**Kick-off: wheel-handling robot for paint lines**

Makers of alloy car wheels still lift wheels off paint-line spindles by hand. The work is heavy and hot, and fresh paint gets marked. We will build them a floor-mounted six-axis handling robot with its own wheel gripper, 300 a year. It is a mid-priced machine: buyers compare quotations, but a stopped line costs them more than the difference.

**What it must do**
- Carry 45 kg on its tool face, gripper included, at a reach of 2.0 m from the turning axis to the wrist centre.
- Take wheels of 14 to 20 inches and up to 12 kg from above. The spindle fills the hub, and neighbouring wheels stand close. The gripper must line up with a gap in any direction. Sizes run in batches, so a fitter may reset it between them.
- Serve stations all round itself, and make a half turn fully loaded within 2 s.
- Return to a taught point within ±0.2 mm.
- Leave no marks on the coating.

**Where it stands**
- On an uneven concrete floor, within 950 x 1,400 mm, and no more than 1,000 kg complete.
- In paint dust and wash-down: IP65.
- On 400 V three-phase, 5 kW, with air at 6 bar. The control cabinet is a separate project.

**Interfaces and safety**
- Tool face to ISO 9409-1-100-6-M8, so that users can fit other tools.
- ISO 10218-1 applies. The main turning axis needs a mechanical stop that holds at full load and speed.
- No wheel may drop and no arm may sink when current or air fails.

**Upkeep**
- A fitter must be able to exchange the robot and run the old programme without teaching it again.
- Wearing drive parts must be reachable without taking the arm down.

Processes and suppliers are open.

## Design

**What the wheel and the reach ask for**

The gripper shares the 45 kg with the wheel. I allow it 31 kg, which leaves 14 kg for a wheel of 12. The wheel hangs below the gripper, so with the hand held level the two ask 9.81 x (31 x 0.39 + 14 x 0.82) = 230 N m of the wrist.

The shoulder's worst case is the arm stretched level. With estimated masses and centres it holds 9.81 x (84 x 0.38 + 93 x 0.75 + 46 x 1.35 + 14 x 1.78 + 45 x 2.22) = 2.8 kN m. These two moments size most of the drives.

**Six turning joints, without a balancer**

A gantry would cover the area, but its columns would stand in the line. A serial arm needs one foot. The shoulder lies 320 mm out from axis 1, the lower arm is 765 mm long, and the wrist centre lies 900 mm along and 250 mm off the elbow. Stretched, that is 320 + 765 + √(900² + 250²) = 2,019 mm.

A spring balancer would relieve the shoulder, but adds a wearing part and takes room behind the arm. A 4.5 kW motor through 171:1 gives 22 x 171 x 0.8 = 3.0 kN m continuously, 6% above the estimate. Before release the arm must be weighed; if it is heavier, axis 2 needs a stronger drive or the balancer.

**Heavy below, light above**

Pedestal and turret are ductile iron: they hardly load the drives, and iron is stiff. From the shoulder outward the castings are aluminium A356, because iron would weigh 2.7 times as much where every kilogram loads axis 2. At 300 a year, sand casting suits these hollow shapes; die-casting tools would not pay. In the four largest it asks for walls of about 11 to 14 mm and 3 mm of stock on machined faces; turret and elbow housing also have holes by which to clamp them. The lower arm bows forward between its hubs and has a star of ribs on its inner face.

At full preload the output screws of axes 2, 3 and 5 would crush aluminium, so hardened washers spread the load of the first two groups, and a hard ring that of the third.

**Drives and lost motion**

All axes have servo motors with brakes. Axes 1 to 4 use cycloidal reducers, and the wrist uses strain-wave units. Each reducer has its own output bearing, so no separate joint bearings are needed except opposite reducer 5.

| Axis | Total ratio | Rated / peak, N m | Top speed |
|---|---|---|---|
| 1 | 150 | 1,960 / 4,900 | 110°/s, by a limit in its drive |
| 2 | 171 | 3,000 / 7,600 | 150°/s |
| 3 | 156 | 1,490 / 3,700 | 160°/s |
| 4 | 95 | 360 / 1,080 | 250°/s |
| 5 | 96 | 268 / 675 | 250°/s |
| 6 | 70 | 99 / 281 | 340°/s |

Axes 4 and 5 carry the 230 N m. Axis 6 mainly turns inertia, as the two jaws balance each other.

Axes 1 and 4 need hollow reducers, for the cables and the wrist shafts, so their motors stand aside and drive through spur gears. The gears sit before the reducer, which divides their backlash. On axis 1, 0.24 mm at the 129 mm pitch radius becomes 0.24 / 129 / 34.86 x 2,019 = 0.11 mm at full reach.

**Wrist motors behind the elbow**

Motors 5 and 6 could sit at the wrist. Their 11 kg, about 1.15 m further out, would add some 125 N m to the shoulder and use up most of its margin. I put them behind the elbow. Two coaxial shafts run through the forearm, then bevel gears and one toothed belt in each cheek of the wrist. This costs more parts, but no motor cable crosses the forearm. Eccentric rollers tension the wrist belts, and sliding motors the first two.

**A full turn and still a hard stop**

A fixed dog against a fixed stop loses the width of both from the turn. Here the turret's dog drags a loose steel sector along a groove, 13° either way, onto one of two polyurethane pads. The axis keeps ±180° and meets the pads at ±182°.

The loaded arm has an estimated inertia of 640 kg m², and the motor's rotor and the centre gear add about 0.0045 x 150² + 0.08 x 34.86² = 200. At the 160°/s that the motor could give, this would bring ½ x 840 x 2.79² = 3.3 kJ. I estimate 1.6 kJ in the pad, pressed in 60 mm at 60 kN, and 1 kJ in the brake over the same way, so 0.7 kJ would be left over. A safety-rated limit in the drive therefore holds axis 1 to 110°/s. That leaves ½ x 840 x 1.92² = 1.55 kJ, just under the pad's estimated 1.6. Longer pads would allow more speed, but they bend aside sooner, and by estimate the half turn does without it.

**A gripper that fits between wheels**

The spindle blocks the hub, and suction finds no closed face on a spoked wheel. Three jaws centre well but need three gaps. Two jaws need one line of gaps, and because they are alike, half a turn of axis 6 covers every direction.

Each jaw has two waisted polyurethane pads 160 mm apart, which take the upper rim flange. A 32 mm cylinder pulls each jaw with 410 N. On a 20 inch wheel the pads stand in a V of 16°, and hold 2 x 410 x tan(16.4° + 26.6°) = 760 N sideways at a friction of 0.5. At 0.2 it is 430 N, against an estimated 315 N in rated moves. The pull in an emergency stop has still to be worked out.

A rocker and two links keep the jaws central. Each ball bushing carries 410 x (395 - 46) / (2 x 75) = 0.95 kN in the grip. If one jaw alone meets the wheel, it is (820 x 395 - 410 x (46 + 142)) / (2 x 75) = 1.64 kN, of a static rating of 2.53 kN.

A stroke long enough for every wheel would widen the gripper. Instead each jaw moves 50 mm and bolts on in three places 25 mm apart, for 383 to 555 mm over the flanges. With places 22 mm apart, the open feet would pass a 20 inch flange of about 548 mm with less than 1 mm a side, and a 14 inch flange of about 390 mm would leave less than 1 mm of stroke. At 25 mm it is 3.7 mm a side and 3.8 mm of stroke, and the shut jaws still clear the rocker's post by 1 mm.

The valve's coil opens the jaws, so they stay shut without current. Check valves at the gripper hold them if the air fails or the hose tears off.

**Cables and hose**

Fourteen torsion cables and an air tube lie in a 1.2 m loop inside the pedestal, so a half turn twists them by 150° a metre. They rise through axis 1, and those for the elbow go on in a conduit outside the lower arm. One hose runs outside the forearm to the gripper. An inner route would allow more wrist turns, but the drive shafts fill that space.

**Floor, assembly and exchange**

Four anchored pads carry shims and a base plate, so levelling is done once. A round and a diamond pin put a new pedestal back in the same place, and reamed holes in both links of each axis restore its zero.

Pedestal, reducer 1 and turret are joined on the bench and bolted down together. The shoulder drive and lower arm follow, then the elbow as a unit, the forearm with its shafts, the wrist and the gripper. The first belts are hung before their motor plate goes on; a covered window of 140 x 104 mm lets them be changed later. The wrist belts lie under side covers. Every gear room has a plug to fill and another to drain.

**Check against the brief**

- Reach: met, 2,019 of 2,000 mm. Payload: to be tested, as the masses are estimates; it asks 2.8 of 3.0 kN m at the shoulder and, with the hand's own weight, 230 + 9.81 x 14 x 0.08 = 241 of 268 N m at axis 5.
- Wheel sizes: to be tested at both ends of the range, where 3.7 mm a side and 3.8 mm of stroke are left, and between neighbouring wheels, as the open jaws' legs reach up to 365 mm from the hub's centre. Wheel mass: 14 kg by estimate, to be tested with the grip.
- Approach in any direction: to be tested. The hose should allow axis 6 from -20° to 180°.
- All-round work: met, ±180°. Half turn: to be tested; at the 110°/s that the stop allows, 3.14 / 1.92 + 1.92 x 640 / 4,900 = 1.9 s.
- ±0.2 mm, unmarked paint and IP65: to be tested. Hot wheels: not shown, as polyurethane softens from about 80°C; question to the buyer: how hot are they? Above that the pads need another rubber. 5 kW: missed as a peak, as axis 1 alone asks 4,900 x 1.92 = 9.4 kW in speeding up. Is a mean meant? If so, it must be worked out; if not, the supply must grow.
- Floor space: met, 826 x 1,230 of 950 x 1,400 mm. Uneven floor: to be tested; the shims under the base plate are all 10 mm thick, so a set of 0.5, 1, 2, 2 and 5 mm for each of the four pads comes in the box, for piles of 7.5 to 13 mm under the same screws. Mass: estimated at 883 kg, to be weighed.
- Tool face: met, six M8 on a 100 mm circle. 400 V and 6 bar: met, by the motors' and cylinders' ratings.
- Axis 1 stop: to be tested at full load and 110°/s, without the brake. By estimate a pad takes 1.6 kJ and the arm brings 1.55, which is a thin margin. A drive that still pushes would add 4,900 x 0.06 / 0.229 = 1.3 kJ, so a safety-rated end position must cut it ahead of the pads, or they must grow. No robot may run without the speed limit, so the cabinet's project must build it in. The rest of ISO 10218-1: to be tested.
- Loss of current or air, and exchange without teaching: to be tested.
- Access to wearing drive parts: met for the belts, by window and covers; missed for reducers 1 to 4 and the forearm's shafts, as the arm or wrist beyond them must come off first. Question to the buyer: may these parts be changed in the workshop, while a spare robot stands on the pins?
- Price: not costed; drives and castings must be quoted.

Other weak spots stay open. Do the buyer's stations need more wrist than the hose allows? It limits axis 4 to a quarter turn either way and axis 5 to -30° to 123°. Folded far, the gripper or elbow box could meet the turret, so the controller must keep them apart. In an emergency stop the bearing of reducer 4 comes to an estimated 3,130 of its 3,528 N m, and in work to its full 1,764 with axis 3 at 7.8 rad/s². The controller must hold that limit, and both sums need weighed masses.

design.py (build123d, millimetres) builds the pieces and their assembly, and ends with product, the parts list, where each made piece names the folder of its shop programs. Its other words: bodies: what moves as one, the first standing still; joins: how the copies of a body hold; joints: a tree, each at 0 in the pose drawn; stops: copies that meet at the end of a range; loops: pins that close a linkage; couples: gears, screws, belts and cables; followers: pushed along until they touch; cables: drawn only; order: each copy with the way it comes from, and how far; show: about six seconds of the product at work; stands: false if it is held, hung or bolted down; mounted: what a wall, door or bench holds; pushed: stays until it is moved on; yearly: how many are made in a year; spec: the ratings, loads, sizes and flows of such a product; drives: what moves each axis; tools: tool points with their payload. Part 1 of 6:

FILE: design.py
"""Six-axis handling robot, 45 kg payload and 2.0 m reach, on floor plates, with a two-jaw gripper for alloy wheels."""

import math
from dataclasses import dataclass, replace
from functools import cache

from build123d import *


# ---------------------------------------------------------------- patterns and catalogue data

PITCH = {3: 0.5, 4: 0.7, 5: 0.8, 6: 1, 8: 1.25, 10: 1.5, 12: 1.75, 16: 2, 20: 2.5}  # ISO 261, coarse
CLEARANCE = {3: 3.4, 4: 4.5, 5: 5.5, 6: 6.6, 8: 9, 10: 11, 12: 13.5, 16: 17.5, 20: 22}  # ISO 273, medium
COUNTERBORE = {3: 6.5, 4: 8, 5: 10, 6: 11, 8: 15, 10: 18, 12: 20, 16: 26, 20: 40}
CAP_HEAD = {3: (5.5, 2.5), 4: (7, 3), 5: (8.5, 4), 6: (10, 5), 8: (13, 6), 10: (16, 8), 12: (18, 10), 16: (24, 14), 20: (30, 17)}  # ISO 4762: head, key
WAYS = {"+X": (1, 0, 0), "-X": (-1, 0, 0), "+Y": (0, 1, 0), "-Y": (0, -1, 0), "+Z": (0, 0, 1), "-Z": (0, 0, -1)}


def station(way, x=0, y=0, z=0):
    """A place whose z points the named way."""
    return Plane((x, y, z), x_dir=(0, 1, 0) if "X" in way else (1, 0, 0), z_dir=WAYS[way]).location


def polar(radius, angle):
    return radius * math.cos(math.radians(angle)), radius * math.sin(math.radians(angle))


def circle_of(pcd, count, start=0):
    return [polar(pcd / 2, start + 360 * k / count) for k in range(count)]


def corners_of(u, v):
    return [(u, v), (-u, v), (-u, -v), (u, -v)]


def plan(z):
    return Plane.XY.offset(z)


def side(y):
    return Plane.XZ.offset(-y)


def front(x):
    return Plane.YZ.offset(x)


@dataclass(frozen=True)
class Bolts:
    """Like screws. Each place lies under a head, with z out of it; grip is the length that they clamp."""

    size: int
    length: float
    grip: float
    places: tuple

    def at(self, place):
        return replace(self, places=tuple(place * p for p in self.places))

    def seen_from(self, place):
        return self.at(place.inverse())

    @property
    def radius(self):
        """Of their circle about z."""
        return round(math.hypot(self.places[0].position.X, self.places[0].position.Y), 3)

    @property
    def thread_depth(self):
        return math.ceil(self.length - self.grip + 2 * PITCH[self.size])


def bolts(size, length, grip, way, level, points):
    """Screws whose heads point the named way and bear at that level; points give the other two coordinates, in the order x, y, z."""
    axis = "XYZ".index(way[1])
    return Bolts(size, length, grip, tuple(station(way, *p[:axis], level, *p[axis:]) for p in points))


@dataclass(frozen=True)
class Reducer:
    """A reducer with its own output bearing: z = 0 is the output face, and the input lies at +z."""

    length: float
    body: float
    flange: float
    flange_z: tuple
    output: float
    bore: float
    case_bolts: Bolts
    output_bolts: Bolts
    ratio: float


@dataclass(frozen=True)
class Motor:
    """A flange servo motor: z = 0 is the flange's face, and the shaft points to -z."""

    square: float
    length: float
    spigot: float
    shaft: float
    shaft_length: float
    screws: Bolts


@dataclass(frozen=True)
class Stop:
    """The two end stops of an axis. A cast dog runs square onto a pad, whose steel bar lies against a cast abutment."""

    limits: tuple
    radius: float
    dog_angle: float
    dog: tuple  # across and along the radius
    buffer: tuple  # thickness with its bar, length, height

    def places(self, way, x, y, z):
        """The middle of each pad's face, on its seat: x runs into the pad, and z out of the seat."""
        return [Pos(x, y, z) * Rot(0, limit + self.dog_angle + s * OVERRUN, 0) * Plane((s * self.dog[0] / 2, 0, self.radius), x_dir=(s, 0, 0), z_dir=WAYS[way]).location for limit, s in zip(self.limits, (-1, 1))]

    @property
    def screws(self):
        thick, length, height = self.buffer
        return bolts(6, 5 * math.ceil(height / 5), height - 7, "+Z", height - 7, [(thick - BUFFER_BAR / 2, s * (length / 2 - 12)) for s in (1, -1)])


@dataclass(frozen=True)
class Scale:
    """A graduated plate, rolled to a radius about z, with its middle on +x; arc and the places of its screws are in degrees."""

    radius: float
    arc: float
    height: float
    screw_angle: float
    thick: float = 1.5

    @property
    def screws(self):
        return Bolts(3, 8, self.thick, tuple(Rot(0, 0, s * self.screw_angle) * station("+X", self.radius + self.thick) for s in (1, -1)))


OVERRUN, BUFFER_BAR = 2, 14  # an axis meets its buffer so many degrees past its range
KEYS = {12: (4, 2.5, 1.8), 17: (5, 3, 2.3), 19: (6, 3.5, 2.8), 24: (8, 4, 3.3), 28: (8, 3.1, 2)}  # shaft: DIN 6885 key's width, depth in the shaft, depth in the hub
LOW_KEYS = {28: 5}  # the tube of 28 takes the low key of DIN 6885-3, of this height
SET_SCREW = 6  # ISO 4026 M6 x 6, opposite the key of a hub
PRESS = 0.01  # shafts are so much over their bearings, as k5; a keyed H7 hub pushes onto the same size
RUNNING = 0.02  # rods and pins are so much under their size
BUSH_PRESS, RUBBER_PRESS = 0.05, 0.3  # bushes and plugs, and seals and caps, are so much over their bores
CLIPS = {12: (9, 18.5, 1.1), 17: (12, 23, 1.3)}  # shaft: DIN 6799 E-clip's groove, outside, thickness
CLIP_END, CLIP_PLAY = 3.5, 0.05  # a shaft stands so far out of its pulley; the groove is so much wider than the clip
SLIP = 0.04  # spigots are so much under their seats
BACKLASH = 0.12  # taken off each tooth
DOWEL_DEPTH = 12  # dowels of 8 are pressed in so far
MASTER, MASTER_DEPTH = 8, 9  # each axis has a reamed hole in both its links; a pin, or on A4 and A6 a gauge with two pins, lines them up
MASTER_ANGLES = {"A1": -20, "A2": -15, "A3": 120}  # where the pins go in; the wrist's go in at 0
PLUG_PITCH = 1.5  # DIN 906 grease plugs, and cable glands
TOOLING = 9  # clamp holes by which castings are held for machining
STOCK = 3  # machining allowance on castings
EDGE_BREAK, CAST_BREAK = 0.5, 1.5  # chamfers on cut edges, and where a milled face meets a cast wall
PILOT = 4  # depth to which a reducer's output is let into its link
SPIGOT = 10  # length of the motors' spigots
MOTOR_FLANGE = 14
HOLDER_FOOT = 14  # a hose holder keeps its hose so far off its seat

# ---------------------------------------------------------------- axes

FOOT_Z = 55  # mounting face above the floor
SHOULDER_OUT, SHOULDER_Z = 320, 685
ARM_LENGTH = 765
ELBOW_OFFSET = 250
FOREARM_LENGTH = 900
FLANGE_OUT = 165
HEADING, LEAN, RISE, HAND_YAW = 226, 20, 20, -4
TILT = 90 + RISE

TURRET = Rot(0, 0, HEADING)  # in each link x runs forward and y to the robot's left
ARM = TURRET * Pos(SHOULDER_OUT, 0, SHOULDER_Z) * Rot(0, LEAN, 0)
ELBOW = ARM * Pos(0, 0, ARM_LENGTH) * Rot(0, -LEAN - RISE, 0)
WRIST = ELBOW * Pos(FOREARM_LENGTH, 0, ELBOW_OFFSET)
HAND = WRIST * Rot(0, TILT, 0)
GRIPPER = Pos((HAND * Pos(FLANGE_OUT, 0, 0)).position) * Rot(0, 0, HAND_YAW)

# ---------------------------------------------------------------- reducers and motors

REDUCER_1 = Reducer(102, 284, 347, (50, 77), 250, 100, bolts(16, 50, 27, "-Z", 50, circle_of(316, 8, 30)), bolts(12, 45, 25, "-Z", -25, circle_of(200, 12, 15)), 34.86)
REDUCER_2 = Reducer(125, 280, 325, (30, 55), 245, 46, bolts(12, 45, 25, "-Z", 30, circle_of(302, 16, 11.25)), bolts(16, 60, 36, "-Z", -36, circle_of(180, 12, 15)), 171)
REDUCER_3 = Reducer(104, 202, 238, (25, 47), 179, 42, bolts(10, 40, 22, "-Z", 25, circle_of(222, 24, 7.5)), bolts(12, 55, 36, "-Z", -36, circle_of(140, 12)), 156)
REDUCER_4 = Reducer(68, 182, 222, (20, 40), 172, 50, bolts(8, 35, 20, "-Z", 20, circle_of(204, 12, 15)), bolts(8, 30, 16, "-Z", -16, circle_of(156, 16, 11.25)), 32.54)
# The bearing of reducer 4 carries the forearm: 890 N m standing, its 1764 N m with A3 at the 7.8 rad/s2 that the controller allows at full load, and 3130 of 3528 N m in an emergency stop.
REDUCER_5 = Reducer(59, 127, 160, (47, 59), 100, 17, bolts(8, 25, 12, "+Z", 59, circle_of(144, 10, 6)), bolts(10, 25, 12, "-Z", -12, circle_of(55, 8, 22.5)), 80)
# The case screws of reducer 5 are turned so that one head lies midway between the strands of its belt, 6 clear of the teeth on either side.
PRESSURE_RING, OUTPUT_DOWEL_AT = (38, 72, 4), Pos(42, 0, 0)  # 32 kN on each output screw of A5 bears on the aluminium with 118 MPa, and carries 1050 N m at a friction of 0.15
REDUCER_6 = Reducer(62, 110, 138, (23, 35), 80, 17, bolts(5, 25, 12, "-Z", 23, circle_of(125, 12, 15)), bolts(8, 20, 8, "-Z", -8, circle_of(44, 8)), 50)
HUB_WASHERS = {16: (17, 40, 6), 12: (13, 30, 6)}  # DIN 7349, hardened: the output screws of A2 and A3 bear on the aluminium arm with 120 MPa at full preload
MAIN_MOTOR = Motor(155, 190, 130, 24, 50, bolts(10, 30, MOTOR_FLANGE, "+Z", MOTOR_FLANGE, circle_of(165, 4, 45)))
ELBOW_MOTOR = Motor(126, 235, 110, 24, 50, bolts(8, 25, MOTOR_FLANGE, "+Z", MOTOR_FLANGE, circle_of(130, 4, 45)))
WRIST_MOTOR = Motor(96, 180, 80, 19, 40, bolts(6, 25, MOTOR_FLANGE, "+Z", MOTOR_FLANGE, circle_of(100, 4, 45)))
MOTOR_PLUG = (23, 27, 55, 10)  # M23 x 1: thread, outside, length, and how far it screws on

# ---------------------------------------------------------------- floor plates and pedestal

PAD = (295, 390, 20)
ANCHOR_HOLE = 18
PAD_HOLES = [(275, 25), (275, 195), (185, 340), (45, 340)]  # anchors, from the pad's inner corner
PAD_CORNERS = [(60, -215), (118, 235)]  # inner corners of the near and the far pad on the right
SHIM = (160, 160, 10)  # loose ones of 0.5, 1, 2, 2 and 5 for each pad come in the box, and are not drawn
BASE_THICK = FOOT_Z - PAD[2] - SHIM[2]
BASE_OUTLINE = [(-232, -500, 10), (232, -500, 10), (305, 560, 10), (-305, 560, 10)]
BASE_WINDOW = [(-120, -110, 50), (120, -110, 50), (150, 280, 50), (-150, 280, 50)]  # under the pedestal
PAD_SCREW_AT = (145, 258)  # from the pad's inner corner
SHIM_SCREW_AT = (62, 40)  # from the shim's middle
PAD_POINTS = [(s * (x + PAD_SCREW_AT[0]), y + math.copysign(PAD_SCREW_AT[1], y)) for x, y in PAD_CORNERS for s in (1, -1)]
PAD_SUNK = 2.5  # the heads lie so far under the face
PAD_BOLTS = bolts(16, 50, BASE_THICK + SHIM[2] - PAD_SUNK, "+Z", FOOT_Z - PAD_SUNK, PAD_POINTS)
PAD_COUNTERSINK = 41
SUNK_HEAD = 2.24  # ISO 10642: the head's diameter over the thread's
FOOT_THICK = 50
FOOT_POINTS = [(-178, -362), (178, -362), (-225, 400), (225, 400)]
FOOT_BOLTS = bolts(20, 70, FOOT_THICK - 3, "+Z", FOOT_Z + FOOT_THICK - 3, FOOT_POINTS)
FOOT_PIN, FOOT_PIN_POINTS = (16, 40, BASE_THICK), [(170, -412), (-228, 345)]  # a round and a diamond pin put the robot back in its place: diameter, length, pressed in
FOOT_RADIUS, FOOT_HALF_WIDTH, FOOT_HEEL, FOOT_RELIEF = 480, 210, -300, (160, 8)
REAR_FOOT = [(-255, 310, 30), (255, 310, 30), (275, 450, 40), (-275, 450, 40)]
LEG_ROWS = [(95, 152, -385), (190, 140, -305), (300, 128, -222)]  # z, half width, front face
NOSE_ROWS = [(95, 52, -425), (160, 66, -360), (235, 84, -268)]
HAUNCH_ROWS = [(FOOT_Z + 8, 172, 262, 400), (130, 178, 250, 365), (215, 186, 215, 275), (300, 192, 192, 195)]  # z, half width on the axis and at the back, back face
PEDESTAL_WALL = 12
PEDESTAL_VENT, PEDESTAL_VENT_AT = 32, Rot(0, 0, 22) * station("-X", -178, 0, 86)
SOLE_POCKETS = [[(-130, -445), (130, -445), (130, -330), (-130, -330)], [(-190, 320), (190, 320), (190, 436), (-190, 436)]]
TABLE_RADIUS, TABLE_Z, TABLE_UNDER = 335, 377, 350
TIER_RADIUS, TIER_UNDER = 252, 296
REDUCER_1_AT = Pos(0, 0, 295)
WIPER_RING = (268, 328, 8)  # inner radius, outer radius, thickness
WIPER_BOLTS = bolts(8, 20, WIPER_RING[2], "+Z", TABLE_Z + WIPER_RING[2], circle_of(600, 20, 9))
POT_AT, POT_RADIUS, POT_FLANGE, POT_Z = (278, -122), 102, 116, 288
POT_DEPTH, POT_NOSE = 112, 46
GASKET, FOAM = 2, 3  # foam gaskets on cast faces: as fitted, and as cut
POT_COVER_AT = Pos(*POT_AT, POT_Z - GASKET)
POT_BOLTS = bolts(8, 35, 22 + GASKET, "-Z", -22, circle_of(204, 4, 15))
POST = (60, 25, 112)
POST_ANGLE = -25
POST_AT = Rot(0, 0, POST_ANGLE) * Pos(365, 0, TABLE_Z) * Rot(0, 0, 90)
POST_BOLTS = bolts(8, 30, 16, "+Z", 16, [(-42, 0), (42, 0)])
POST_DOWELS, MASTER_1_Z = [(-20, 0), (20, 0)], 430
SLEEVE = (95, 85, 128, 6)  # outside, bore, flange and its thickness
SUMP, SLEEVE_AT = 150, Pos(0, 0, 281)  # the floor of the grease room, under reducer 1
SLEEVE_SPIGOT, SLEEVE_PLAY, SLEEVE_TOP = (100, 14), 0.12, 444
SLEEVE_BOLTS = bolts(5, 16, SLEEVE[3], "+Z", SLEEVE[3], circle_of(116, 4, 45))
GREASE_INLET_1, INLET_1_DEPTHS = Bolts(16, 10, 0, (station("-Y", 0, -252, 283),)), (180,)
WELL_DRAIN, WELL_DRAINS = 8, [(-154, -142), (154, -142)]  # let out what water passes the skirt
# The stop of axis 1 runs in a groove at the back, under the wiper ring. The turret's dog drags it to one buffer or the other, so that the axis keeps its whole turn
# Each pad stands free in a bay of twice its section. Pressed in by 60 it takes about 1.6 kJ at 60 kN, and the brake takes 1 kJ on that way; the loaded arm brings 1.55 kJ at the 110 degrees a second to which its drive is limited.
TURRET_STOP = Stop((-180, 180), 229, 0, (36, 86), (139, 52, 52))
DRAG_WIDTH, DRAG_HEIGHT, DRAG_PLAY = 56, 58, 0.3
DRAG_GROOVE = [TURRET_STOP.radius + s * DRAG_WIDTH / 2 for s in (-1, 1)]
DRAG_AT = Pos(0, 0, TABLE_Z - DRAG_HEIGHT - DRAG_PLAY) * Rot(0, 0, 90)
DRAG_ARC, DRAG_LEAD, DRAG_SKEW = 20, 11, 8  # degrees: half the stop's length, how far its middle runs ahead of the dog's, and how far a buffer is turned inward
DRAG_TRAVEL, GROOVE_ARC, SLOT_ARC = DRAG_LEAD + OVERRUN, 44, 37
DRAG_NOSE = (213, 245, 28)  # inner and outer radius, and height
DRAG_BUFFERS = [Rot(0, 0, s * (DRAG_ARC + DRAG_TRAVEL)) * Pos(TURRET_STOP.radius, 0, 0) * Rot(0, 0, s * (90 + DRAG_SKEW)) for s in (-1, 1)]
DRAG_BAYS = [[(x, s * y, 11) for x, y in [(16, -57), (TURRET_STOP.buffer[0], -43), (TURRET_STOP.buffer[0], 52), (16, 31)]] for s in (-1, 1)]
DRAG_SHELF, DRAG_DRAIN = (182, 298, 76), (0, 250)  # inner and outer radius, and half its arc
KEEPER_POINTS = [polar(radius, 90 + s * angle) for radius, angle in [(193, 5), (193, 15), (266, 5), (266, 15), (238, 72)] for s in (1, -1)]
KEEPER_BOLTS = bolts(8, 25, WIPER_RING[2], "+Z", TABLE_Z + WIPER_RING[2], KEEPER_POINTS)
PLUG_WALL_Y, PLUG_Z = 405, 175  # connector face at the back
PLUG_PLATE = (250, 120, 4)
PLUG_PLATE_BOLTS = bolts(6, 16, PLUG_PLATE[2] + GASKET, "+Z", PLUG_PLATE[2], corners_of(115, 48))
PLUG_WINDOW = [(u, v, 14) for u, v in corners_of(104, 50)]
PLUG_PLATE_AT = station("+Y", 0, PLUG_WALL_Y, PLUG_Z)

# ---------------------------------------------------------------- turret

SKIRT_RADIUS, SKIRT_Z, DECK_Z = 262, 388, 450
SKIRT_LUG = (100, 44, 18, 412)  # angle, width, reach, underside: it meets the blocks that a cell may bolt on the wiper ring to shorten the range of axis 1
HARNESS_SEAL, HARNESS_COLLAR = (90, 24), 116  # shuts the deck over the sleeve and grips the leads, which twist below it
POWER, SIGNAL, WRIST_POWER, AIR, LEAD, EARTH, HOSE, CONDUIT = 12, 7, 9, 6, 5, 4.5, 26, 44  # diameters of the cables
CONDUIT_FOOT = Pos(0, -12, 10)  # the conduit begins in a ribbed socket in the top of the seal, and turns with the turret
CONDUIT_LEADS = [(0, 0, POWER)] + [(*polar(14.5, 36 * k), d) for k, d in enumerate((SIGNAL, AIR, SIGNAL, WRIST_POWER, SIGNAL, EARTH, WRIST_POWER, SIGNAL, LEAD, WRIST_POWER))]
HARNESS = [(-17, 13, POWER), (-5, 18, SIGNAL), (17, 13, POWER), (5, 18, SIGNAL), *((x, y + CONDUIT_FOOT.position.Y, d) for x, y, d in CONDUIT_LEADS)]  # x, y in the seal
# Below the seal the fifteen leads, all torsion cable, lie loose in a loop round the pedestal's hollow: 1.2 m take the half turn of axis 1, at 150 degrees a metre
LOOP_RADIUS, LOOP_YAW = 85, 28
LOOP_AT = Rot(0, 0, LOOP_YAW) * Pos(-LOOP_RADIUS, -140, 160)
LOOP_RING = 60  # a sliding ring under the roof keeps the loop off the floor
LOOP_RING_STUD = bolts(8, 12, 0, "-Z", LOOP_AT.position.Z + LOOP_RING / 2 + HOLDER_FOOT, [(round(LOOP_AT.position.X) - LOOP_RADIUS, 110)])
PINION_POCKET, PINION_BOSS = 38, 46  # radii
GEAR_ROOM_Z = 430
GEAR_1 = (3, 20, 86, 25)  # module, pinion's teeth, wheel's teeth, face width
MOTOR_1_ANGLE = 97.5
MOTOR_1_AT = Pos(*polar(GEAR_1[0] * (GEAR_1[1] + GEAR_1[2]) / 2, MOTOR_1_ANGLE), DECK_Z + 2)
HUB_1 = (140, 107)  # input hub of reducer 1: diameter, top
GEAR_1_BOLTS = bolts(8, 25, 10, "+Z", HUB_1[1] + 10, circle_of(120, 8))
SEAL_1 = (SLEEVE[0], 120, 12)
DRUM_ROWS = [(188, 20), (188, 70), (168, 145), (132, 206)]  # radius, y
DRUM_WALL, DRUM_SHELF, SHELF_RIB_X = 12, 91, 305
MOTOR_PAD = MAIN_MOTOR.square / 2 - 2
NECK_POCKET = [(128, 466), (116, 498), (164, 566), (194, 548)]
REDUCER_2_AT = station("+Y", SHOULDER_OUT, -35, SHOULDER_Z)
MOTOR_2_AT = station("+Y", SHOULDER_OUT, 115, SHOULDER_Z)
NECK_WALL = 13
NECK_ROWS = [  # z, then the corners x, y, radius
    (444, [(62, -50, 14), (248, -50, 40), (250, 106, 170), (146, 206, 40), (62, 236, 14)]),
    (500, [(76, -14, 20), (326, -14, 40), (312, 132, 130), (206, 204, 40), (84, 214, 20)]),
    (585, [(125, 24, 20), (460, 24, 40), (432, 128, 80), (340, 194, 40), (140, 200, 20)]),
]
BEAM_Y = (-20, 75)
BEAM_OUTLINE = [(240, 440, 0), (240, 822, 0), (20, 800, 300), (-425, 778, 62), (-425, 665, 80), (-278, 525, 60), (-170, 440, 0)]
BEAM_POCKETS = [
    [(118, 792), (-37, 780), (-37, 626), (118, 626)],
    [(-51, 773), (-173, 767), (-173, 626), (-51, 626)],
    [(-187, 766), (-290, 762), (-290, 672), (-215, 626), (-187, 626)],
    [(-300, 652), (-355, 622), (-272, 545), (-215, 505), (-200, 598)],
]
BEAM_ARCH = [(-170, 452, 0), (-170, 610, 20), (48, 610, 20), (48, 452, 0)]
BEAM_WEB = 11
BACK_POCKETS = [  # from the arm's side: outline and floor
    ([(64, 464), (64, 610), (128, 610), (180, 535), (238, 497), (205, 464)], 62),
    ([(-304, 760), (-408, 750), (-408, 672), (-368, 636), (-304, 670)], 54),
]
BEAM_EYE = (-362, 716, 44)
RIDGE_OUTLINE = [(250, 770, 0), (250, 868, 0), (-10, 852, 200), (-225, 848, 40), (-310, 770, 0)]
RIDGE_Y = (BEAM_Y[0], 22)
EYE_STUDS = Bolts(12, 20, 0, (station("+Z", 85, 3, 861), station("+Z", -190, 52, 797)))
LIFT_LUG, LIFT_LUG_THICK = (300, 893, 26), 24  # x, z, radius
LIFT_EYE, LIFT_EYE_AT = 20, station("+Y", LIFT_LUG[0] + 4, 70, LIFT_LUG[1] + 8)
SHOULDER_STOP, SHOULDER_ABUTMENT = Stop((-53, 130), 207, -22, (62, 72), (40, 72, 44)), 34
SHOULDER_BUFFERS = SHOULDER_STOP.places("-Y", SHOULDER_OUT, -24, SHOULDER_Z)
SHOULDER_DOG_AT = Rot(0, SHOULDER_STOP.dog_angle, 0) * station("+Y", 0, -28, SHOULDER_STOP.radius)  # on the lower arm
TURRET_MASTERS = [Rot(0, 0, POST_ANGLE + 90 - MASTER_ANGLES["A1"]) * station("+X", SKIRT_RADIUS, 0, MASTER_1_Z),
                  Pos(SHOULDER_OUT, 0, SHOULDER_Z) * Rot(0, SHOULDER_STOP.dog_angle + MASTER_ANGLES["A2"], 0) * station("-Y", 0, RIDGE_Y[0], SHOULDER_STOP.radius)]
TURRET_TOOLING_Z = [polar(220, a) for a in (130, 150, 200, 227, 254, 281, 308, 335)]  # clamp holes for machining, plugged
TURRET_TOOLING_Y = [(x, z) for x in (-205, -70, -18) for z in (644, 750)] + [(24, 644), (80, 750)]

# ---------------------------------------------------------------- lower arm

ARM_FRONT = [(140, 0), (158, 130), (182, 260), (217, 380), (238, 480), (226, 600), (168, 742), (73, 838)]  # x, z
ARM_BACK = [(-103, ARM_LENGTH), (-55, 672), (18, 575), (40, 480), (0, 380), (-75, 255), (-125, 130), (-140, 0)]
ARM_PARTING = -146
ARM_INNER = [(-85, -160), (-85, 160), (-112, 290), (-140, 420), (-140, 900)]  # y, z
ARM_OUTER = [(-152, -160), (-165, 0), (-215, 160), (-256, 320), (-266, 500), (-260, 680), (-240, 790), (-205, 900)]
ARM_WALL = 14
DOG_RIB = [[(-92, 228), (-74, 168), (70, 172), (70, 218)], [(-88, 222), (-72, 176), (10, 182), (10, 212)]]  # at its root and its crest
ARM_STAR, ARM_STAR_HUB = (108, 408), 60
ARM_STAR_TIPS = [(222, 535), (52, 498), (22, 395), (-60, 262), (166, 228), (211, 405)]
ARM_CORNER_POCKET = [(158, 214), (112, 220), (146, 160)]
ARM_BACK_POCKETS = [[(205, 560), (50, 530), (20, 620), (-12, 662), (90, 690), (150, 725), (200, 615)], [(94, 216), (-72, 238), (-108, 135), (0, 135), (138, 96), (136, 142)]]
SHOULDER_HUB, ELBOW_HUB = 138, 101
ARM_CAP = 62  # sealing caps in the hubs
ARM_REDUCER_2_AT = station("+Y", 0, -35, 0)
ARM_REDUCER_3_AT = station("+Y", 0, -128, ARM_LENGTH)
ELBOW_STOP = Stop((-110, 170), 178, -38, (44, 50), (40, 50, 27))  # from the stretched arm, forward
TRACK_Y, TRACK_WIDTH = -156, 56  # the elbow's dog runs in a track that is sunk in the arm's inner face
ELBOW_BUFFERS = ELBOW_STOP.places("+Y", 0, TRACK_Y, ARM_LENGTH)
BUFFER_EAR = [(-40, 715), (-88, 582), (-28, 554), (50, 552)]
ELBOW_LUG_AT = station("+Y", 121, 0, -121)  # on the elbow housing, for lifting, clamping and mastering
ARM_MASTER = Pos(0, TRACK_Y + ELBOW_STOP.buffer[2], ARM_LENGTH) * Rot(0, MASTER_ANGLES["A3"] - 90, 0) * ELBOW_LUG_AT
RATING_PLATE = (80, 50, 1)
RATING_PLATE_AT = station("+Y", 90, ARM_INNER[-1][0], 542) * Rot(0, 0, -LEAN)
RATING_PLATE_BOLTS = bolts(3, 8, RATING_PLATE[2], "+Z", RATING_PLATE[2], [(-34, 0), (34, 0)])

# ---------------------------------------------------------------- elbow housing

ELBOW_SIDE, COLLAR_FLAT = -122, -126
ELBOW_ROWS = [  # z, then the corners x, y, radius: front right, front, ridge, back left, back right
    (-184, [(22, -50, 12), (36, 10, 30), (2, 62, 14), (-24, 10, 16), (-24, -50, 12)]),
    (-156, [(58, -96, 14), (92, 20, 80), (16, 136, 16), (-66, -10, 30), (-66, -96, 14)]),
    (-100, [(94, -118, 14), (140, 50, 150), (58, 200, 16), (-108, -10, 40), (-100, -118, 14)]),
    (-20, [(134, -120, 14), (158, 90, 220), (98, 254, 16), (-134, 0, 40), (-134, -120, 14)]),
    (70, [(122, -120, 14), (136, 105, 220), (66, 256, 18), (-118, 40, 40), (-120, -120, 14)]),
    (165, [(74, -122, 14), (80, 135, 170), (22, 238, 20), (-60, 150, 30), (-80, -122, 14)]),
    (260, [(58, -122, 14), (68, 140, 140), (14, 230, 16), (-50, 170, 20), (-60, -122, 14)]),
    (350, [(52, -112, 14), (62, 126, 115), (12, 208, 16), (-50, 150, 20), (-60, -112, 14)]),
    (442, [(48, -86, 14), (56, 100, 75), (12, 168, 16), (-50, 124, 20), (-60, -86, 14)]),
]
GEAR_CASE = [(-119, 122, 30), (190, 122, 100), (236, 280, 160), (170, 439, 18), (-80, 439, 18), (-119, 300, 150)]  # y, z, radius
GEAR_CASE_BACK, GEAR_CASE_FRONT = -107, 16
ELBOW_RIM = (141, -84)  # radius and inner edge of the flange round reducer 3
MOTOR_PLATE_THICK = 15
COLLAR_PROFILE = [(0, 20), (186, 20), (176, 62, 40), (150, 82, 25), (136, 86), (135, 94, 3), (0, 94)]  # radius, x
ELBOW_WALL = 14
REDUCER_3_AT = station("+Y", 0, -128, 0)
MOTOR_3_AT = station("+Y", 0, -2, 0)
REDUCER_4_AT = station("-X", 100, 0, ELBOW_OFFSET)
PARTITION = (-14, 4)  # between the grease room and the belt room
GEAR_4 = (2, 24, 70, 20)
HUB_4 = (84, 73)
GEAR_4_BOLTS = bolts(6, 20, 9, "+Z", HUB_4[1] + 9, circle_of(68, 6))
BELT_PITCH, BELT_WIDTH, PULLEY_FACE = 5, 15, 20  # HTD 5M
MOTOR_PULLEY, PULLEY_5, PULLEY_6 = 30, 36, 42  # teeth
BELT_5, BELT_6 = 305, 500  # pitch lengths


def belt_centres(length, small, large):
    """Centre distance of two pulleys, by their teeth, under a stock belt."""
    free = length - (small + large) * BELT_PITCH / 2
    return (free + math.sqrt(free**2 - 2 * ((large - small) * BELT_PITCH / math.pi) ** 2)) / 4


WRIST_MOTOR_X = GEAR_CASE_BACK - MOTOR_PLATE_THICK
WRIST_MOTOR_POINTS = [polar(GEAR_4[0] * (GEAR_4[1] + GEAR_4[2]) / 2, 92), polar(belt_centres(BELT_5, MOTOR_PULLEY, PULLEY_5), 183), polar(belt_centres(BELT_6, MOTOR_PULLEY, PULLEY_6), 52)]
WRIST_MOTOR_PLACES = [station("-X", WRIST_MOTOR_X, y, ELBOW_OFFSET + z) for y, z in WRIST_MOTOR_POINTS]
MOTOR_SLIDE = 1  # motors 5 and 6 slide so far either way, on M5 screws in their holes of 7: inward a belt slips onto the unflanged pulley, outward it is tensioned
BELT_MOTOR_BOLTS = bolts(5, 25, MOTOR_FLANGE + 1, "+Z", MOTOR_FLANGE + 1, [(p.position.X, p.position.Y) for p in WRIST_MOTOR.screws.places])
WRIST_MOTOR_SEATS = [(WRIST_MOTOR.spigot, WRIST_MOTOR.screws), *2 * [(WRIST_MOTOR.spigot + 2 * MOTOR_SLIDE, BELT_MOTOR_BOLTS)]]
MOTOR_PLATE_BOLTS = bolts(8, 20, 6, "-X", GEAR_CASE_BACK - 6, [(-90, 152), (30, 148), (150, 152), (202, 218), (212, 300), (176, 385), (30, 428), (-74, 420), (-104, 320)])
MOTOR_PLATE_DOWELS, PLATE_DOWEL, PLATE_DOWEL_HOLE = [(90, 148), (-22, 427)], 20, 8.5  # places, length; blind holes in the plate keep them in
BELT_WINDOW, BELT_COVER, BELT_WINDOW_AT = (140, 104), (160, 128, 3), station("-X", WRIST_MOTOR_X, 60, 229)  # lays the end of shaft 6 open; both belts are felt and changed through it
BELT_PASS, BELT_PASS_AT = (80, 11), station("+X", GEAR_CASE_BACK, 0, ELBOW_OFFSET - 8)  # a recess in the plate: a belt of 15 passes behind the last pulley in a gap of 16
BELT_COVER_BOLTS = bolts(5, 12, BELT_COVER[2], "+Z", BELT_COVER[2], corners_of(BELT_WINDOW[0] / 2 + 4, BELT_WINDOW[1] / 2 + 4))
CASE_FLANK = Plane((-46, *GEAR_CASE[2][:2]), x_dir=(0, GEAR_CASE[3][0] - GEAR_CASE[2][0], GEAR_CASE[3][1] - GEAR_CASE[2][1]), z_dir=(0, GEAR_CASE[3][1] - GEAR_CASE[2][1], GEAR_CASE[2][0] - GEAR_CASE[3][0])).location
CASE_THREADS = bolts(6, 8, 0, "+Z", 0, [(60 + 30 * k, 0) for k in range(3)]).at(CASE_FLANK)  # for the user's fittings
BELT_ROOM = [(-100, 166, 30), (180, 164, 70), (212, 280, 120), (152, 415, 16), (-58, 413, 16), (-100, 285, 100)]
ELBOW_HOLLOW = [(-44, -170), (260, -170), (260, 412), (-56, 412, 12), (-84, 345), (-44, 320), (-44, 200), (-105, 200), (-105, 112), (-44, 112)]  # y, z
REAR_BEARING_X, REAR_SEAL_X = -50, -35  # the rear bearing of shaft 5 floats, with 2 to spare; the front one locates the shafts
PARTITION_HOLES = [(y, ELBOW_OFFSET + z) for y, z in circle_of(124, 3, 30)]  # clamp holes for machining, plugged
BOX = (176, 290, 74.5, 1.5)
BOX_MAT = 4
BOX_AT = Pos(-2, 65, ELBOW_ROWS[-1][0] + BOX_MAT)
BOX_BOLTS = bolts(6, 16, BOX[3] + BOX_MAT, "+Z", BOX[3], [(-36, -126), (26, -126), (-36, 64), (26, 64)])

# ---------------------------------------------------------------- forearm and wrist, from the wrist centre

FOREARM_ROOT = REDUCER_4_AT.position.X - FOREARM_LENGTH
FOREARM_FLANGE = 244
TUBE_RADII, TUBE_WALL = (66, 60), 8
WRIST_BACK, WRIST_FLANGE = -430, 158
FOREARM_NOSE = (84, -275)  # spigot that carries the front bearing of shaft 5: diameter, end
WRIST_BOLTS = bolts(8, 30, 14, "-X", WRIST_BACK - 14, circle_of(138, 12, 15))
WRIST_DOWEL_AT = station("-X", WRIST_BACK, 0, 69)  # clocks the wrist on the forearm
WRIST_ROWS = [(WRIST_BACK, 79, 79, 2), (-395, 87, 85, 2.2), (-330, 102, 98, 2.9), (-250, 105, 103, 3.8), (-150, 105, 102, 4)]  # x, half width, half height, fullness
WRIST_ROOM_ROWS = [(-392, 72, 71, 2.2), (-330, 84, 85, 2.9), (-275, 76, 89, 3.6), (-182, 72, 89, 4)]
FORK_GAP, FORK_WIDTH, FORK_ROOT = 76, 100, -150  # inner and outer face of the cheeks
NEAR_CHEEK, FAR_CHEEK = 88, 112
WRIST_CAP = 25  # sealing cap in the root of the fork
CROSS_X = -215  # cross shafts behind the wrist centre
COVER_TAIL, CHEEK_TAIL = 78, 80
NEAR_COVER_HEIGHT, NEAR_BOSS, FAR_COVER_HEIGHT, COVER_WALL = 38, (70, 58), 42, 6
COVER_GASKET = (1, 0.8, 8)  # as cut, as fitted, width
COVER_Y, COVER_GRIP = FORK_WIDTH + COVER_GASKET[1], COVER_GASKET[1] + 10
NEAR_COVER_BOLTS = bolts(5, 20, COVER_GRIP, "+Y", FORK_WIDTH + COVER_GRIP, [(x, s * z) for x, z in [(52, 56), (-110, 72), (CROSS_X - 44, 51)] for s in (1, -1)])
FAR_COVER_BOLTS = bolts(5, 20, COVER_GRIP, "-Y", -FORK_WIDTH - COVER_GRIP, [(x, s * z) for x, z in [(80, 62), (-25, 98), (-130, 80), (CROSS_X - 44, 51)] for s in (1, -1)])
WRIST_TOOLING, TOOLING_SEAT = [(-166, 62), (-166, -62)], 55  # clamp holes for machining
REDUCER_5_AT = station("-Y", 0, -45, 0)
REDUCER_6_AT = station("-X", FLANGE_OUT - 22, 0, 0)
LARGE_MITRE = (2.5, 28, 12, 28, 45, 36, 60)  # module, teeth, face, bore, hub, hub's nose, mounting distance
SMALL_MITRE = (2, 20, 9, 12, 30, 14.5, 38)
CROSS_BEARING = (17, 35, 10)  # 6003
CROSS_BEARING_Y = (64, 88)
CARTRIDGE = (78, 106, 90)  # body, flange, seat from the wrist's middle
CARTRIDGE_BOLTS = bolts(5, 20, 8, "+Z", 98, circle_of(92, 4, 45))
TRUNNION = (74, 100, 70)  # pilot, journal, seat
TRUNNION_BOLTS = bolts(5, 30, 20, "+Z", 90, circle_of(87, 6))
TRUNNION_BEARING, TRUNNION_BEARING_Y = (100, 125, 13), 82  # 6820
PULLEY_Y, PULLEY_HUB = 98, 6
WRIST_BELT, BELT_BACK, PITCH_LINE = 585, 1.75, 0.57  # pitch length; the back and the cords, over the tips of the pulley's teeth. A belt's teeth, 2.06 high, are not drawn
IDLER, IDLER_THROW, IDLER_WRAP = (32, 18, 17), 3, 12.6  # roller, its width and its journal; turning the eccentric takes up 1.3 of belt either way
IDLER_REACH = MOTOR_PULLEY * BELT_PITCH / (2 * math.pi) - PITCH_LINE + BELT_BACK + IDLER[0] / 2
IDLER_AT = Pos(CROSS_X / 2, (IDLER_REACH + polar(CROSS_X / 2, IDLER_WRAP)[1]) / polar(1, IDLER_WRAP)[0], FORK_WIDTH)  # seen from outside a cheek
IDLER_BOLTS = bolts(6, 35, 25, "+Z", 25, [(IDLER_THROW, 0)])
SHAFT_5 = (35, 19)  # outside, bore
SHAFT_6 = 16  # whirls at 3750 rpm, and runs at 2920 at most
SEAL_4 = (SHAFT_5[0], REDUCER_4.bore, 7)  # on shaft 5: either side of the grease room of axis 4, and behind that of the wrist
PINION_SEAL, CROSS_SEAL = (40, 55, 7), (17, 30, 7)
INNER_SEAL = (14, 20, 3)  # between shafts 5 and 6, before their rear bearing: keeps the wrist's grease out of the belt room
TRACK_UNDER = 0.1  # the seal's track on a cross shaft is ground so much under the bearings' seats, as h11 allows, so that a bearing passes without scoring it
RETAINER, RETAINER_NIP = (49, 80, 3), 0.1  # clamps the outer ring of the front bearing of shaft 5, which stands so far out of the forearm's nose
RETAINER_BOLTS = bolts(4, 12, RETAINER[2] + RETAINER_NIP, "+Z", RETAINER[2], circle_of(68, 4, 45))
SHAFT_5_BEARING, SHAFT_6_BEARING, PINION_BEARING = (30, 55, 13), (12, 24, 6), (35, 55, 10)  # 6006, 6901, 6907
SHAFT_5_HOUSING, SHAFT_6_HOUSING, CROSS_HOUSING, TRUNNION_HOUSING = (b[1] - PRESS for b in (SHAFT_5_BEARING, SHAFT_6_BEARING, CROSS_BEARING, TRUNNION_BEARING))  # as N7
REAR_HOUSING, PINION_HOUSING = (b[1] + RUNNING for b in (SHAFT_5_BEARING, PINION_BEARING))  # as G7: these two float
HAND_HUB, HAND_NOSE = 72, 70
MASTER_5_X = 94  # under the far cover
MASTER_PLUG, MASTER_PLUG_PITCH = bolts(10, 8, 0, "-Y", -FORK_WIDTH, [(MASTER_5_X, 0)]), 1  # shuts that hole once axis 5 is zeroed
TOOL_FLANGE = (125, 63, 6, 100, 8)  # ISO 9409-1-100-6-M8: outside, centring bore and its depth, bolt circle, pin
HOSE_CLAMP_X, HOSE_CLAMP = -478, (36, 7)  # width, wall
HOSE_POST, HOSE_POST_ROLL = (24, 190), 8
WRIST_RING_STUD = bolts(8, 12, 0, "+Z", 108, [(-172, 50)])  # a second sliding ring leads the hose past the fork
TOOL_SOCKET, TOOL_SOCKET_AT = (84, 60, 32), Pos(0, 0, 78)  # on the front of the tilting housing: the hose's end is parked on it while the gripper is off
SOCKET_NIPPLE, SOCKET_NIPPLE_AT = (22, 16, 60), station("-X", -TOOL_SOCKET[0] / 2, 15, TOOL_SOCKET[2] / 2)  # collar, dust cap, length
TOOL_SOCKET_BOLTS = bolts(5, 35, 25, "+Z", 25, [(-22, 0), (22, 0)])
CLAMP_BOLTS = bolts(5, 25, 15, "-Y", -14, [(s * (TUBE_RADII[1] + 8), HOSE_CLAMP[0] / 2) for s in (1, -1)])
CLAMP_EAR = (TUBE_RADII[1] + 14, 14)  # half width, height
CLAMP_FLAT = TUBE_RADII[1] + 18
CONDUIT_HOLDER_POINTS = [(70, 262), (70, 306)]  # on the outer face of the lower arm, low enough to leave axis 3 a long free span
CONDUIT_BOSS_Y = -282
CONDUIT_STUDS = bolts(8, 12, 0, "-Y", CONDUIT_BOSS_Y, CONDUIT_HOLDER_POINTS)
# A bracket on the elbow holds the conduit where it crosses the lower arm's plane: in the sector that the arm never enters, from one buffer of axis 3 to the other.
BRACKET, BRACKET_CLAMP = (118, 192, 50, 6), (170, 55)  # foot, leg, width, thickness; the clamp's height and slant
BRACKET_AT = Rot(0, 30, 0) * station("-Y", -CONDUIT / 2 - HOLDER_FOOT, COLLAR_FLAT, 290)
BRACKET_BOLTS = bolts(8, 20, BRACKET[3], "+Z", BRACKET[3], [(-60, 0), (-98, 0)])  # countersunk, to pass the arm
BRACKET_STUD = Bolts(8, 12, 0, (station("+X", z=BRACKET_CLAMP[0]) * Rot(0, 0, -90 - BRACKET_CLAMP[1]),))

# ---------------------------------------------------------------- small fittings

ZERO_PLATE = (90, 56, 6)  # the spirit level stands on it while the base is shimmed, before the axes are zeroed
ZERO_PLATE_AT = Pos(SHOULDER_OUT + 240, 12, SHOULDER_Z - 125)
ZERO_PLATE_BOLTS = bolts(6, 16, ZERO_PLATE[2], "+Z", ZERO_PLATE[2], [(-35, -18), (-35, 18)])
AXIS_SCALE, WRIST_SCALE = Scale(TABLE_RADIUS, 26, 18, 11.5), Scale(HAND_NOSE, 40, 14, 15)  # of axes 1 and 6
SCALE_AT = Pos(0, 0, (TABLE_Z + TABLE_UNDER) / 2 + 2) * Rot(0, 0, -89)
WRIST_SCALE_AT = station("+X", 100) * Rot(0, 0, 15)
BASE_SOCKET, BASE_SOCKET_POINTS, BASE_SOCKET_HOOD = (140, 43, 29), [(0, -30), (0, 30)], 40  # 24 B bulkhead housings with sealed hoods behind them
BASE_SOCKET_HOLES, BASE_SOCKET_WINDOW = corners_of(130 / 2, 32 / 2), corners_of(112 / 2, 35 / 2)
BASE_SOCKET_BOLTS = bolts(4, 10, 5, "+Z", PLUG_PLATE[2] + 5, [(x + u, y + v) for x, y in BASE_SOCKET_POINTS for u, v in BASE_SOCKET_HOLES])
EARTH_LUG = (12, 1, 20)  # eye, thickness, reach of the barrel
EARTH_WASHER = (6.4, 11, 0.7)  # serrated, between a lug and the bare metal
EARTH_BOSS, EARTH_AT = 20, station("-Z", -40, 130, REDUCER_1_AT.position.Z - 32) * Rot(0, 0, -90)  # a machined boss on the roof of the pedestal, masked from the paint
EARTH_GRIP = EARTH_LUG[1] + EARTH_WASHER[2]
EARTH_BOLTS = bolts(6, 12, EARTH_GRIP, "+Z", EARTH_GRIP, [(0, 0)])
BATTERY, BATTERY_AT = (80, 44, 40), Pos(0, 0, -POT_DEPTH + 8)  # in the pot's cover
BATTERY_BOLTS = bolts(4, 10, 4, "+Z", 4, [(-46, 0), (46, 0)])
GLAND, POT_GLAND = 16, (-12, -48)  # M16 x 1.5
GLAND_THREAD = Bolts(GLAND, 8, 0, (Location(),))
PEDESTAL_GLAND_AT = station("+X", 214, 10, 110)  # the battery lead goes in here
# Every grease room has two plugs or more: grease is pumped in at one while another is open. Depths are those to the room.
OIL_PLUGS_TURRET = Bolts(12, 10, 0, (station("+Z", -100, -55, DECK_Z - 1), station("+Z", SHOULDER_OUT + 20, 82, SHOULDER_Z + 180), station("+Y", SHOULDER_OUT + 12, 112, SHOULDER_Z - 110)))
OIL_PLUGS_ELBOW = Bolts(12, 10, 0, (Plane((62, 150, 160), z_dir=(42, 78, -47)).location, station("-Y", 32, ELBOW_SIDE - 3, ELBOW_OFFSET),
                                    *(Rot(0, angle, 0) * station("-X", -reach, -36, 0) for angle, reach in ((25, 134), (-45, 142)))))  # two for A4, two for A3
OIL_PLUGS_WRIST = bolts(12, 10, 0, "-Y", -98, [(-335, 29), (-335, -29)])
OIL_PLUGS_HAND = Bolts(12, 10, 0, (station("-X", 1 - HAND_HUB, 10, 0), station("-Z", 0, 10, 1 - HAND_HUB)))
OIL_PLUG_ARM, ARM_PLUG_DEPTHS = Bolts(12, 10, 0, (Rot(0, -30, 0) * station("+X", SHOULDER_HUB - 5, -50, 0),)), (100,)  # lets the grease of axis 2 out on the side of its output
PLUG_SINK, PLUG_THREAD = 8, 14  # thread above and below a plug's face
TURRET_PLUG_DEPTHS, ELBOW_PLUG_DEPTHS, WRIST_PLUG_DEPTHS = (20, 20, 20), (100, 34, 32, 40), (18, 18)
BOX_HOLES = {"hose": (-35, 40, 32.5), "conduit": (-106, 36, 50.5), "motors": (-20, 36, 50.5), "exhaust": (42, 30, 16.5)}  # place along the wall, height, diameter
MOTOR_LEADS = [(*polar(13, 360 * k / 7), d) for k, d in enumerate((WRIST_POWER, SIGNAL, WRIST_POWER, SIGNAL, WRIST_POWER, SIGNAL, SIGNAL))] + [(0, 0, POWER)]  # in the gland's insert
FITTINGS = {"hose": (32, 36, 30, [(0, 0, HOSE)]), "conduit": (50, 55, 22, [(0, 0, CONDUIT - 4)]), "motors": (50, 55, 30, MOTOR_LEADS), "exhaust": (16, 20, 22, [(0, 0, AIR)])}  # thread, hexagon, length, bores
FITTING_THREAD, LOCKNUT = 12, 6
GLAND_BEND, GLAND_SOCKET = 36, 25  # the conduit's gland is an elbow that looks down
GLAND_MOUTH = station("-Y", 0, -GLAND_BEND - GLAND_SOCKET, FITTINGS["conduit"][2] + GLAND_BEND)
BOX_EARTH_AT = Pos(66, -97, BOX[3]) * Rot(0, 0, 180)  # where the box overhangs the housing
LID_GASKET = 8  # width
BOARD, BOARD_AT, BOARD_LIFT = (80, 60, 1.6), Pos(40, -45, 0) * Rot(0, 0, 90), 10
BOARD_BOLTS = bolts(3, 8, BOARD[2], "+Z", BOARD[2], corners_of(35, 25))
VALVE, VALVE_AT = (26, 110, 32), Pos(-8, 42, BOX[3])
VALVE_BOLTS = bolts(4, 45, VALVE[2] + BOX[3] + BOX_MAT, "+Z", VALVE[2], [(0, -20), (0, 20)])
LID_BOLTS = bolts(6, 10, BOX[3], "+Z", BOX[2] + GASKET + BOX[3], [(p.position.X, p.position.Y) for p in BOX_BOLTS.places])

# ---------------------------------------------------------------- gripper, down from the tool flange

ADAPTER = (128, 66, 135, 102, 14)  # upper flange, neck, lower flange, height, thickness of the flanges
ADAPTER_BORE, ADAPTER_PILOT, ADAPTER_PIN = 40, 56, 8.1  # the pilot centres it, and the pin only clocks it
ADAPTER_BOLTS = bolts(8, 25, ADAPTER[4], "-Z", -ADAPTER[4], circle_of(TOOL_FLANGE[3], 6, 30))
BRIDGE = (430, 130, 15)
BRIDGE_Z = -ADAPTER[3] - BRIDGE[2]
BRIDGE_BOLTS = bolts(8, 25, ADAPTER[4], "+Z", -ADAPTER[3] + ADAPTER[4], circle_of(112, 6))
BLOCK = (30, 130, 125)
CENTRE_BLOCK = (18, *BLOCK[1:])
BLOCK_X = (BRIDGE[0] - BLOCK[0]) / 2
BLOCK_BOLTS = bolts(8, 20, 6, "+Z", 6, [(0, -52), (0, 52)])
JUNCTION, JUNCTION_AT = (34, 64, 20), Pos(155, -24, -ADAPTER[3])  # parts the hose into air lines and sensor leads; its check valves keep the jaws shut if the hose is torn off
JUNCTION_BOLTS = bolts(5, 20, 9, "+Z", 9, [(0, -23), (0, 23)])
JUNCTION_MOUTH, JUNCTION_PORTS_Z = 32, 7
GUIDE, GUIDE_Y, GUIDE_DROP, GUIDE_SOCKET = 20, 36, 38, 10
GUIDE_POINTS = [(-GUIDE_Y, -GUIDE_DROP), (GUIDE_Y, -GUIDE_DROP)]

GUIDE_BOLTS = bolts(8, 25, 11, "+X", GUIDE_SOCKET - BLOCK[0] / 2 + 11, GUIDE_POINTS)
CYLINDER_Y, CYLINDER_DROP, CYLINDER_NOSE, CYLINDER = 30, 84, 30, (38, 130)
STROKE = 50
CARRIAGE, CARRIAGE_X, CARRIAGE_TOP = (120, 120, 121), 123, -8
NOSE_RECESS = (44, 9)  # takes the nut of its cylinder when the jaws are shut
BUSH = (32, 45)  # ISO 10285 ball bushings, one at each end of a bore: the grip puts 0.95 kN on each, and 1.64 kN while one jaw alone meets the wheel
PORTS, PORT_REACH = (12, 118), 29  # push-in fittings along a cylinder; they look outward, where the other carriage is open
ROD_PITCH = 1.25
JAW_Z = BRIDGE_Z + CARRIAGE_TOP - CARRIAGE[2]
JAW_BEAM = (202, 100, 36)
JAW_STEP, JAW_SETTINGS = 25, 3  # the jaws are bolted on further out for larger wheels: over the flanges 383 to 459, 429 to 507 or 476 to 555, which is 14 to 20 inches with some 3.7 to spare at either end
JAW_INSIDE = 265
JAW_LEG = (50, 100, 320)
JAW_FOOT, JAW_FOOT_NOTCH = (96, 194, 12), 26  # a fork, whose notch clears the wheel's barrel
JAW_BEAM_BOLTS = bolts(8, 35, 21, "-Z", JAW_Z - 21, [(CARRIAGE_X + 26 + u, v) for u, v in corners_of(JAW_STEP, 30)])
JAW_LEG_BOLTS = bolts(10, 60, 39, "+X", JAW_INSIDE + 39, [(y, JAW_Z - JAW_BEAM[2] / 2) for y in (-30, 30)])
JAW_TIP = JAW_Z - JAW_LEG[2]
GUARD_THICK, GUARD_OUTLINE = 3, [(25, 45, 6), (-19, 45, 6), (-19, -50, 20), (1, -135, 10), (25, -135, 10)]  # fends things off the sensor; held by the foot's screws
JAW_FOOT_BOLTS = bolts(8, 30, JAW_FOOT[2] + GUARD_THICK, "-Z", JAW_TIP - JAW_FOOT[2] - GUARD_THICK, [(JAW_INSIDE + JAW_LEG[0] / 2, y) for y in (-30, 30)])
GUARD_PLACES = [Pos(JAW_INSIDE + JAW_LEG[0] / 2, 0, JAW_TIP - JAW_FOOT[2] - GUARD_THICK / 2) * Rot(angle, 0, 0) * Pos(0, 0, -GUARD_THICK / 2) for angle in (0, 180)]
CABLE_TIE, CABLE_TIE_Z, TIED_LEAD_Y = (7.6, 1.8), JAW_TIP + 120, 42
CABLE_TIE_PLACES = [Pos(JAW_INSIDE, 0, CABLE_TIE_Z) * Rot(angle, 0, 0) for angle in (0, 180)]
# Polyurethane pads, moulded on steel sleeves that the screws hold against turning. On a 20 inch wheel they stand in a V of 16 degrees:
# at a friction of 0.5 the jaws hold 760 N sideways, and 430 N at 0.2; the rated moves ask 315 N.
RIM_PAD, PAD_SLEEVE, RIM_PAD_AT = (30, 32), (8.4, 16), (JAW_INSIDE - 29, 80)
RIM_PAD_BOLTS = bolts(8, 55, RIM_PAD[1], "+Z", JAW_TIP + RIM_PAD[1], [(RIM_PAD_AT[0], s * RIM_PAD_AT[1]) for s in (-1, 1)])
SENSOR, SENSOR_AT = (22, 14, 40), (JAW_INSIDE + 36, JAW_TIP + 24)
SENSOR_SOCKET, SENSOR_PLUG, SENSOR_PLUG_AT = (8, 8), (11, 24), Pos(0, SENSOR[1] / 2, SENSOR[2] / 2)  # M8 x 1 to IEC 61076-2-104
SENSOR_BOLTS = bolts(3, 20, SENSOR[1], "+Y", SENSOR[1], [(0, s * 25.4 / 2) for s in (-1, 1)])
ROCKER_RADIUS, ROCKER_ANGLE, ROCKER_THICK = 40, 52, 8  # centring linkage
ROCKER_Z = JAW_Z - JAW_BEAM[2] - 3
LINK_PIN_X, LINK_THICK, PIN, END_PLAY = 150, 6, 8, 0.5
PIN_FIT = PIN + 0.03
# A jaw that meets the wheel first takes the other cylinder's 410 N through the links. The shoulders of the jaw pins and of the rocker's pivot are sunk in fitted bores, which carry that instead of their threads.
PIVOT, JAW_PIN_SUNK, PIVOT_SUNK = 12, 12, 11.5
PIVOT_FIT = PIVOT + PIN_FIT - PIN
SHOULDER_SCREWS = {PIN: ((6, 9.5), 13, 5.5), PIVOT: ((10, 16), 18, 9)}  # ISO 7379, by the shoulder: thread and its length, head, head's height
LINK_LENGTH = math.dist(polar(ROCKER_RADIUS, ROCKER_ANGLE), (LINK_PIN_X, 0))
DISC, DISC_Z, DISC_SLOT = (460, 4), -312, (135, 112)  # the legs run in two slots: where these begin, and their width
STRAP, STRAP_X, STRAP_TAB, STRAP_REACH = (40, 4), 97, 32, 178  # width and thickness
STRAP_TOP_BOLTS = bolts(6, 16, STRAP[1], "+Z", -ADAPTER[3] + STRAP[1], corners_of(STRAP_X, BRIDGE[1] / 2 - 16))
STRAP_FOOT_BOLTS = bolts(6, 16, STRAP[1] + DISC[1], "+Z", DISC_Z + STRAP[1], corners_of(STRAP_X, STRAP_REACH - 4))

# ---------------------------------------------------------------- sketches and features


def outline(corners, plane=Plane.XY, inset=0, soft=False):
    """A polygon with a radius at each corner (u, v, radius), drawn in by inset; soft corners are parabolas, for lofts."""
    points = [Vector(*c[:2]) for c in corners]
    hand = math.copysign(1, sum(a.cross(b).Z for a, b in zip(points, points[1:] + points[:1])))
    arcs = []
    for k, corner in enumerate(corners):
        before, after = (points[k] - points[k - 1]).normalized(), (points[(k + 1) % len(points)] - points[k]).normalized()
        bend = math.atan2(before.cross(after).Z, before.dot(after))
        inward = Vector(-(before + after).Y, (before + after).X).normalized()
        point = points[k] + inward * (hand * inset / math.cos(bend / 2))
        radius = max(corner[2] - inset * hand * math.copysign(1, bend), 1) if len(corner) > 2 and corner[2] else 0
        reach = radius * abs(math.tan(bend / 2))
        arcs.append((point - before * reach, point + inward * math.copysign(radius / math.cos(bend / 2) - radius, bend) * (not soft), point + after * reach))
    edges = []
    for arc, following in zip(arcs, arcs[1:] + arcs[:1]):
        if (arc[0] - arc[2]).length > 1e-6:
            edges.append(Edge.make_bezier(*arc) if soft else Edge.make_three_point_arc(*arc))
        edges.append(Edge.make_line(arc[2], following[0]))
    return plane * Face(Wire(edges))


def rounded(points, radius):
    return [(u, v, radius) for u, v in points]


def oval(half_u, half_v, fullness, plane):
    """A superellipse: fullness 2 is an ellipse, 4 nearly a square."""
    rays = [polar(1, 90 + 15 * k) for k in range(24)]
    scales = [(abs(u) ** fullness + abs(v) ** fullness) ** (-1 / fullness) for u, v in rays]
    return plane * Face(Wire([Edge.make_spline([Vector(half_u * u * s, half_v * v * s) for (u, v), s in zip(rays, scales)], periodic=True)]))


def racetrack(radius, tail_x, tail_radius, plane, inset=0):
    """The outline round two circles, one at the origin and one at tail_x."""
    angle = math.degrees(math.acos((tail_radius - radius) / -tail_x))
    (u, v), a, b = polar(1, angle), radius - inset, tail_radius - inset
    points = [(a * u, -a * v), (a, 0), (a * u, a * v), (tail_x + b * u, b * v), (tail_x - b, 0), (tail_x + b * u, -b * v)]
    return plane * Face(Wire([Edge.make_three_point_arc(*points[:3]), Edge.make_line(*points[2:4]), Edge.make_three_point_arc(*points[3:]), Edge.make_line(points[5], points[0])]))


def sector(inner, outer, arc, corner, plane):
    """Part of a ring, so many degrees to either side of x, with round corners."""
    with BuildSketch() as sketch:
        Circle(outer)
        Circle(inner, mode=Mode.SUBTRACT)
        Polygon((0, 0), *(polar(2 * outer, s * arc) for s in (-1, 0, 1)), align=None, mode=Mode.INTERSECT)
        fillet([v for v in sketch.vertices() if abs(v.Y) > 1], corner)
    return plane * sketch.sketch.face()


def turn(profile, place=Location(), mode=Mode.ADD):
    """Revolves a profile of (radius, z, corner radius) about the z of a place."""
    return revolve(place * outline(profile, Plane.XZ), Axis.Z.located(place), mode=mode)


def stepped(start, steps, bore=0, chamfer=0.5):
    """The profile of a shaft from (diameter, end) steps, with its ends and shoulders chamfered."""
    profile, z = [(bore / 2, start)], start
    for k, (d, end) in enumerate(steps):
        rises, falls = k == 0 or steps[k - 1][0] < d - 2 * chamfer - 0.1, k == len(steps) - 1 or steps[k + 1][0] < d - 2 * chamfer - 0.1
        profile += [(d / 2 - chamfer, z), (d / 2, z + chamfer)] if rises else [(d / 2, z)]
        profile += [(d / 2, end - chamfer), (d / 2 - chamfer, end)] if falls else [(d / 2, end)]
        z = end
    return profile + [(bore / 2, z)]


def rod(d, start, end, place=Location(), mode=Mode.ADD):
    return turn([(0, start), (d / 2, start), (d / 2, end), (0, end)], place, mode)


def bore(d, start, end, place=Location()):
    return rod(d, start, end, place, Mode.SUBTRACT)


def seat(d, mouth, floor, place=Location(), lead=0.5):
    """A bore with a lead-in at its mouth."""
    inward = math.copysign(lead, floor - mouth)
    return turn([(0, mouth), (d / 2 + lead, mouth), (d / 2, mouth + inward), (d / 2, floor), (0, floor)], place, Mode.SUBTRACT)


def holes(places, profile):
    """Cuts the same turned hole at each place."""
    tool = Solid.revolve(outline(profile, Plane.XZ), 360, Axis.Z)
    return add([tool.moved(p) for p in places], mode=Mode.SUBTRACT)


def clearance_holes(group, sunk=0, beyond=0):
    """Through holes for screws; sunk is the height of a counterbore or spot face over the heads' seat."""
    r, head, end = CLEARANCE[group.size] / 2, COUNTERBORE[group.size] / 2, -group.grip - beyond
    return holes(group.places, [(0, end), (r, end), (r, 0), *([(head, 0), (head, sunk)] if sunk else []), (0, sunk)])


def countersinks(group):
    """Through holes for ISO 10642 screws, whose heads lie flush."""
    r, rim = CLEARANCE[group.size] / 2, SUNK_HEAD * group.size / 2
    return holes(group.places, [(0, 0), (rim, 0), (r, r - rim), (r, -group.grip), (0, -group.grip)])
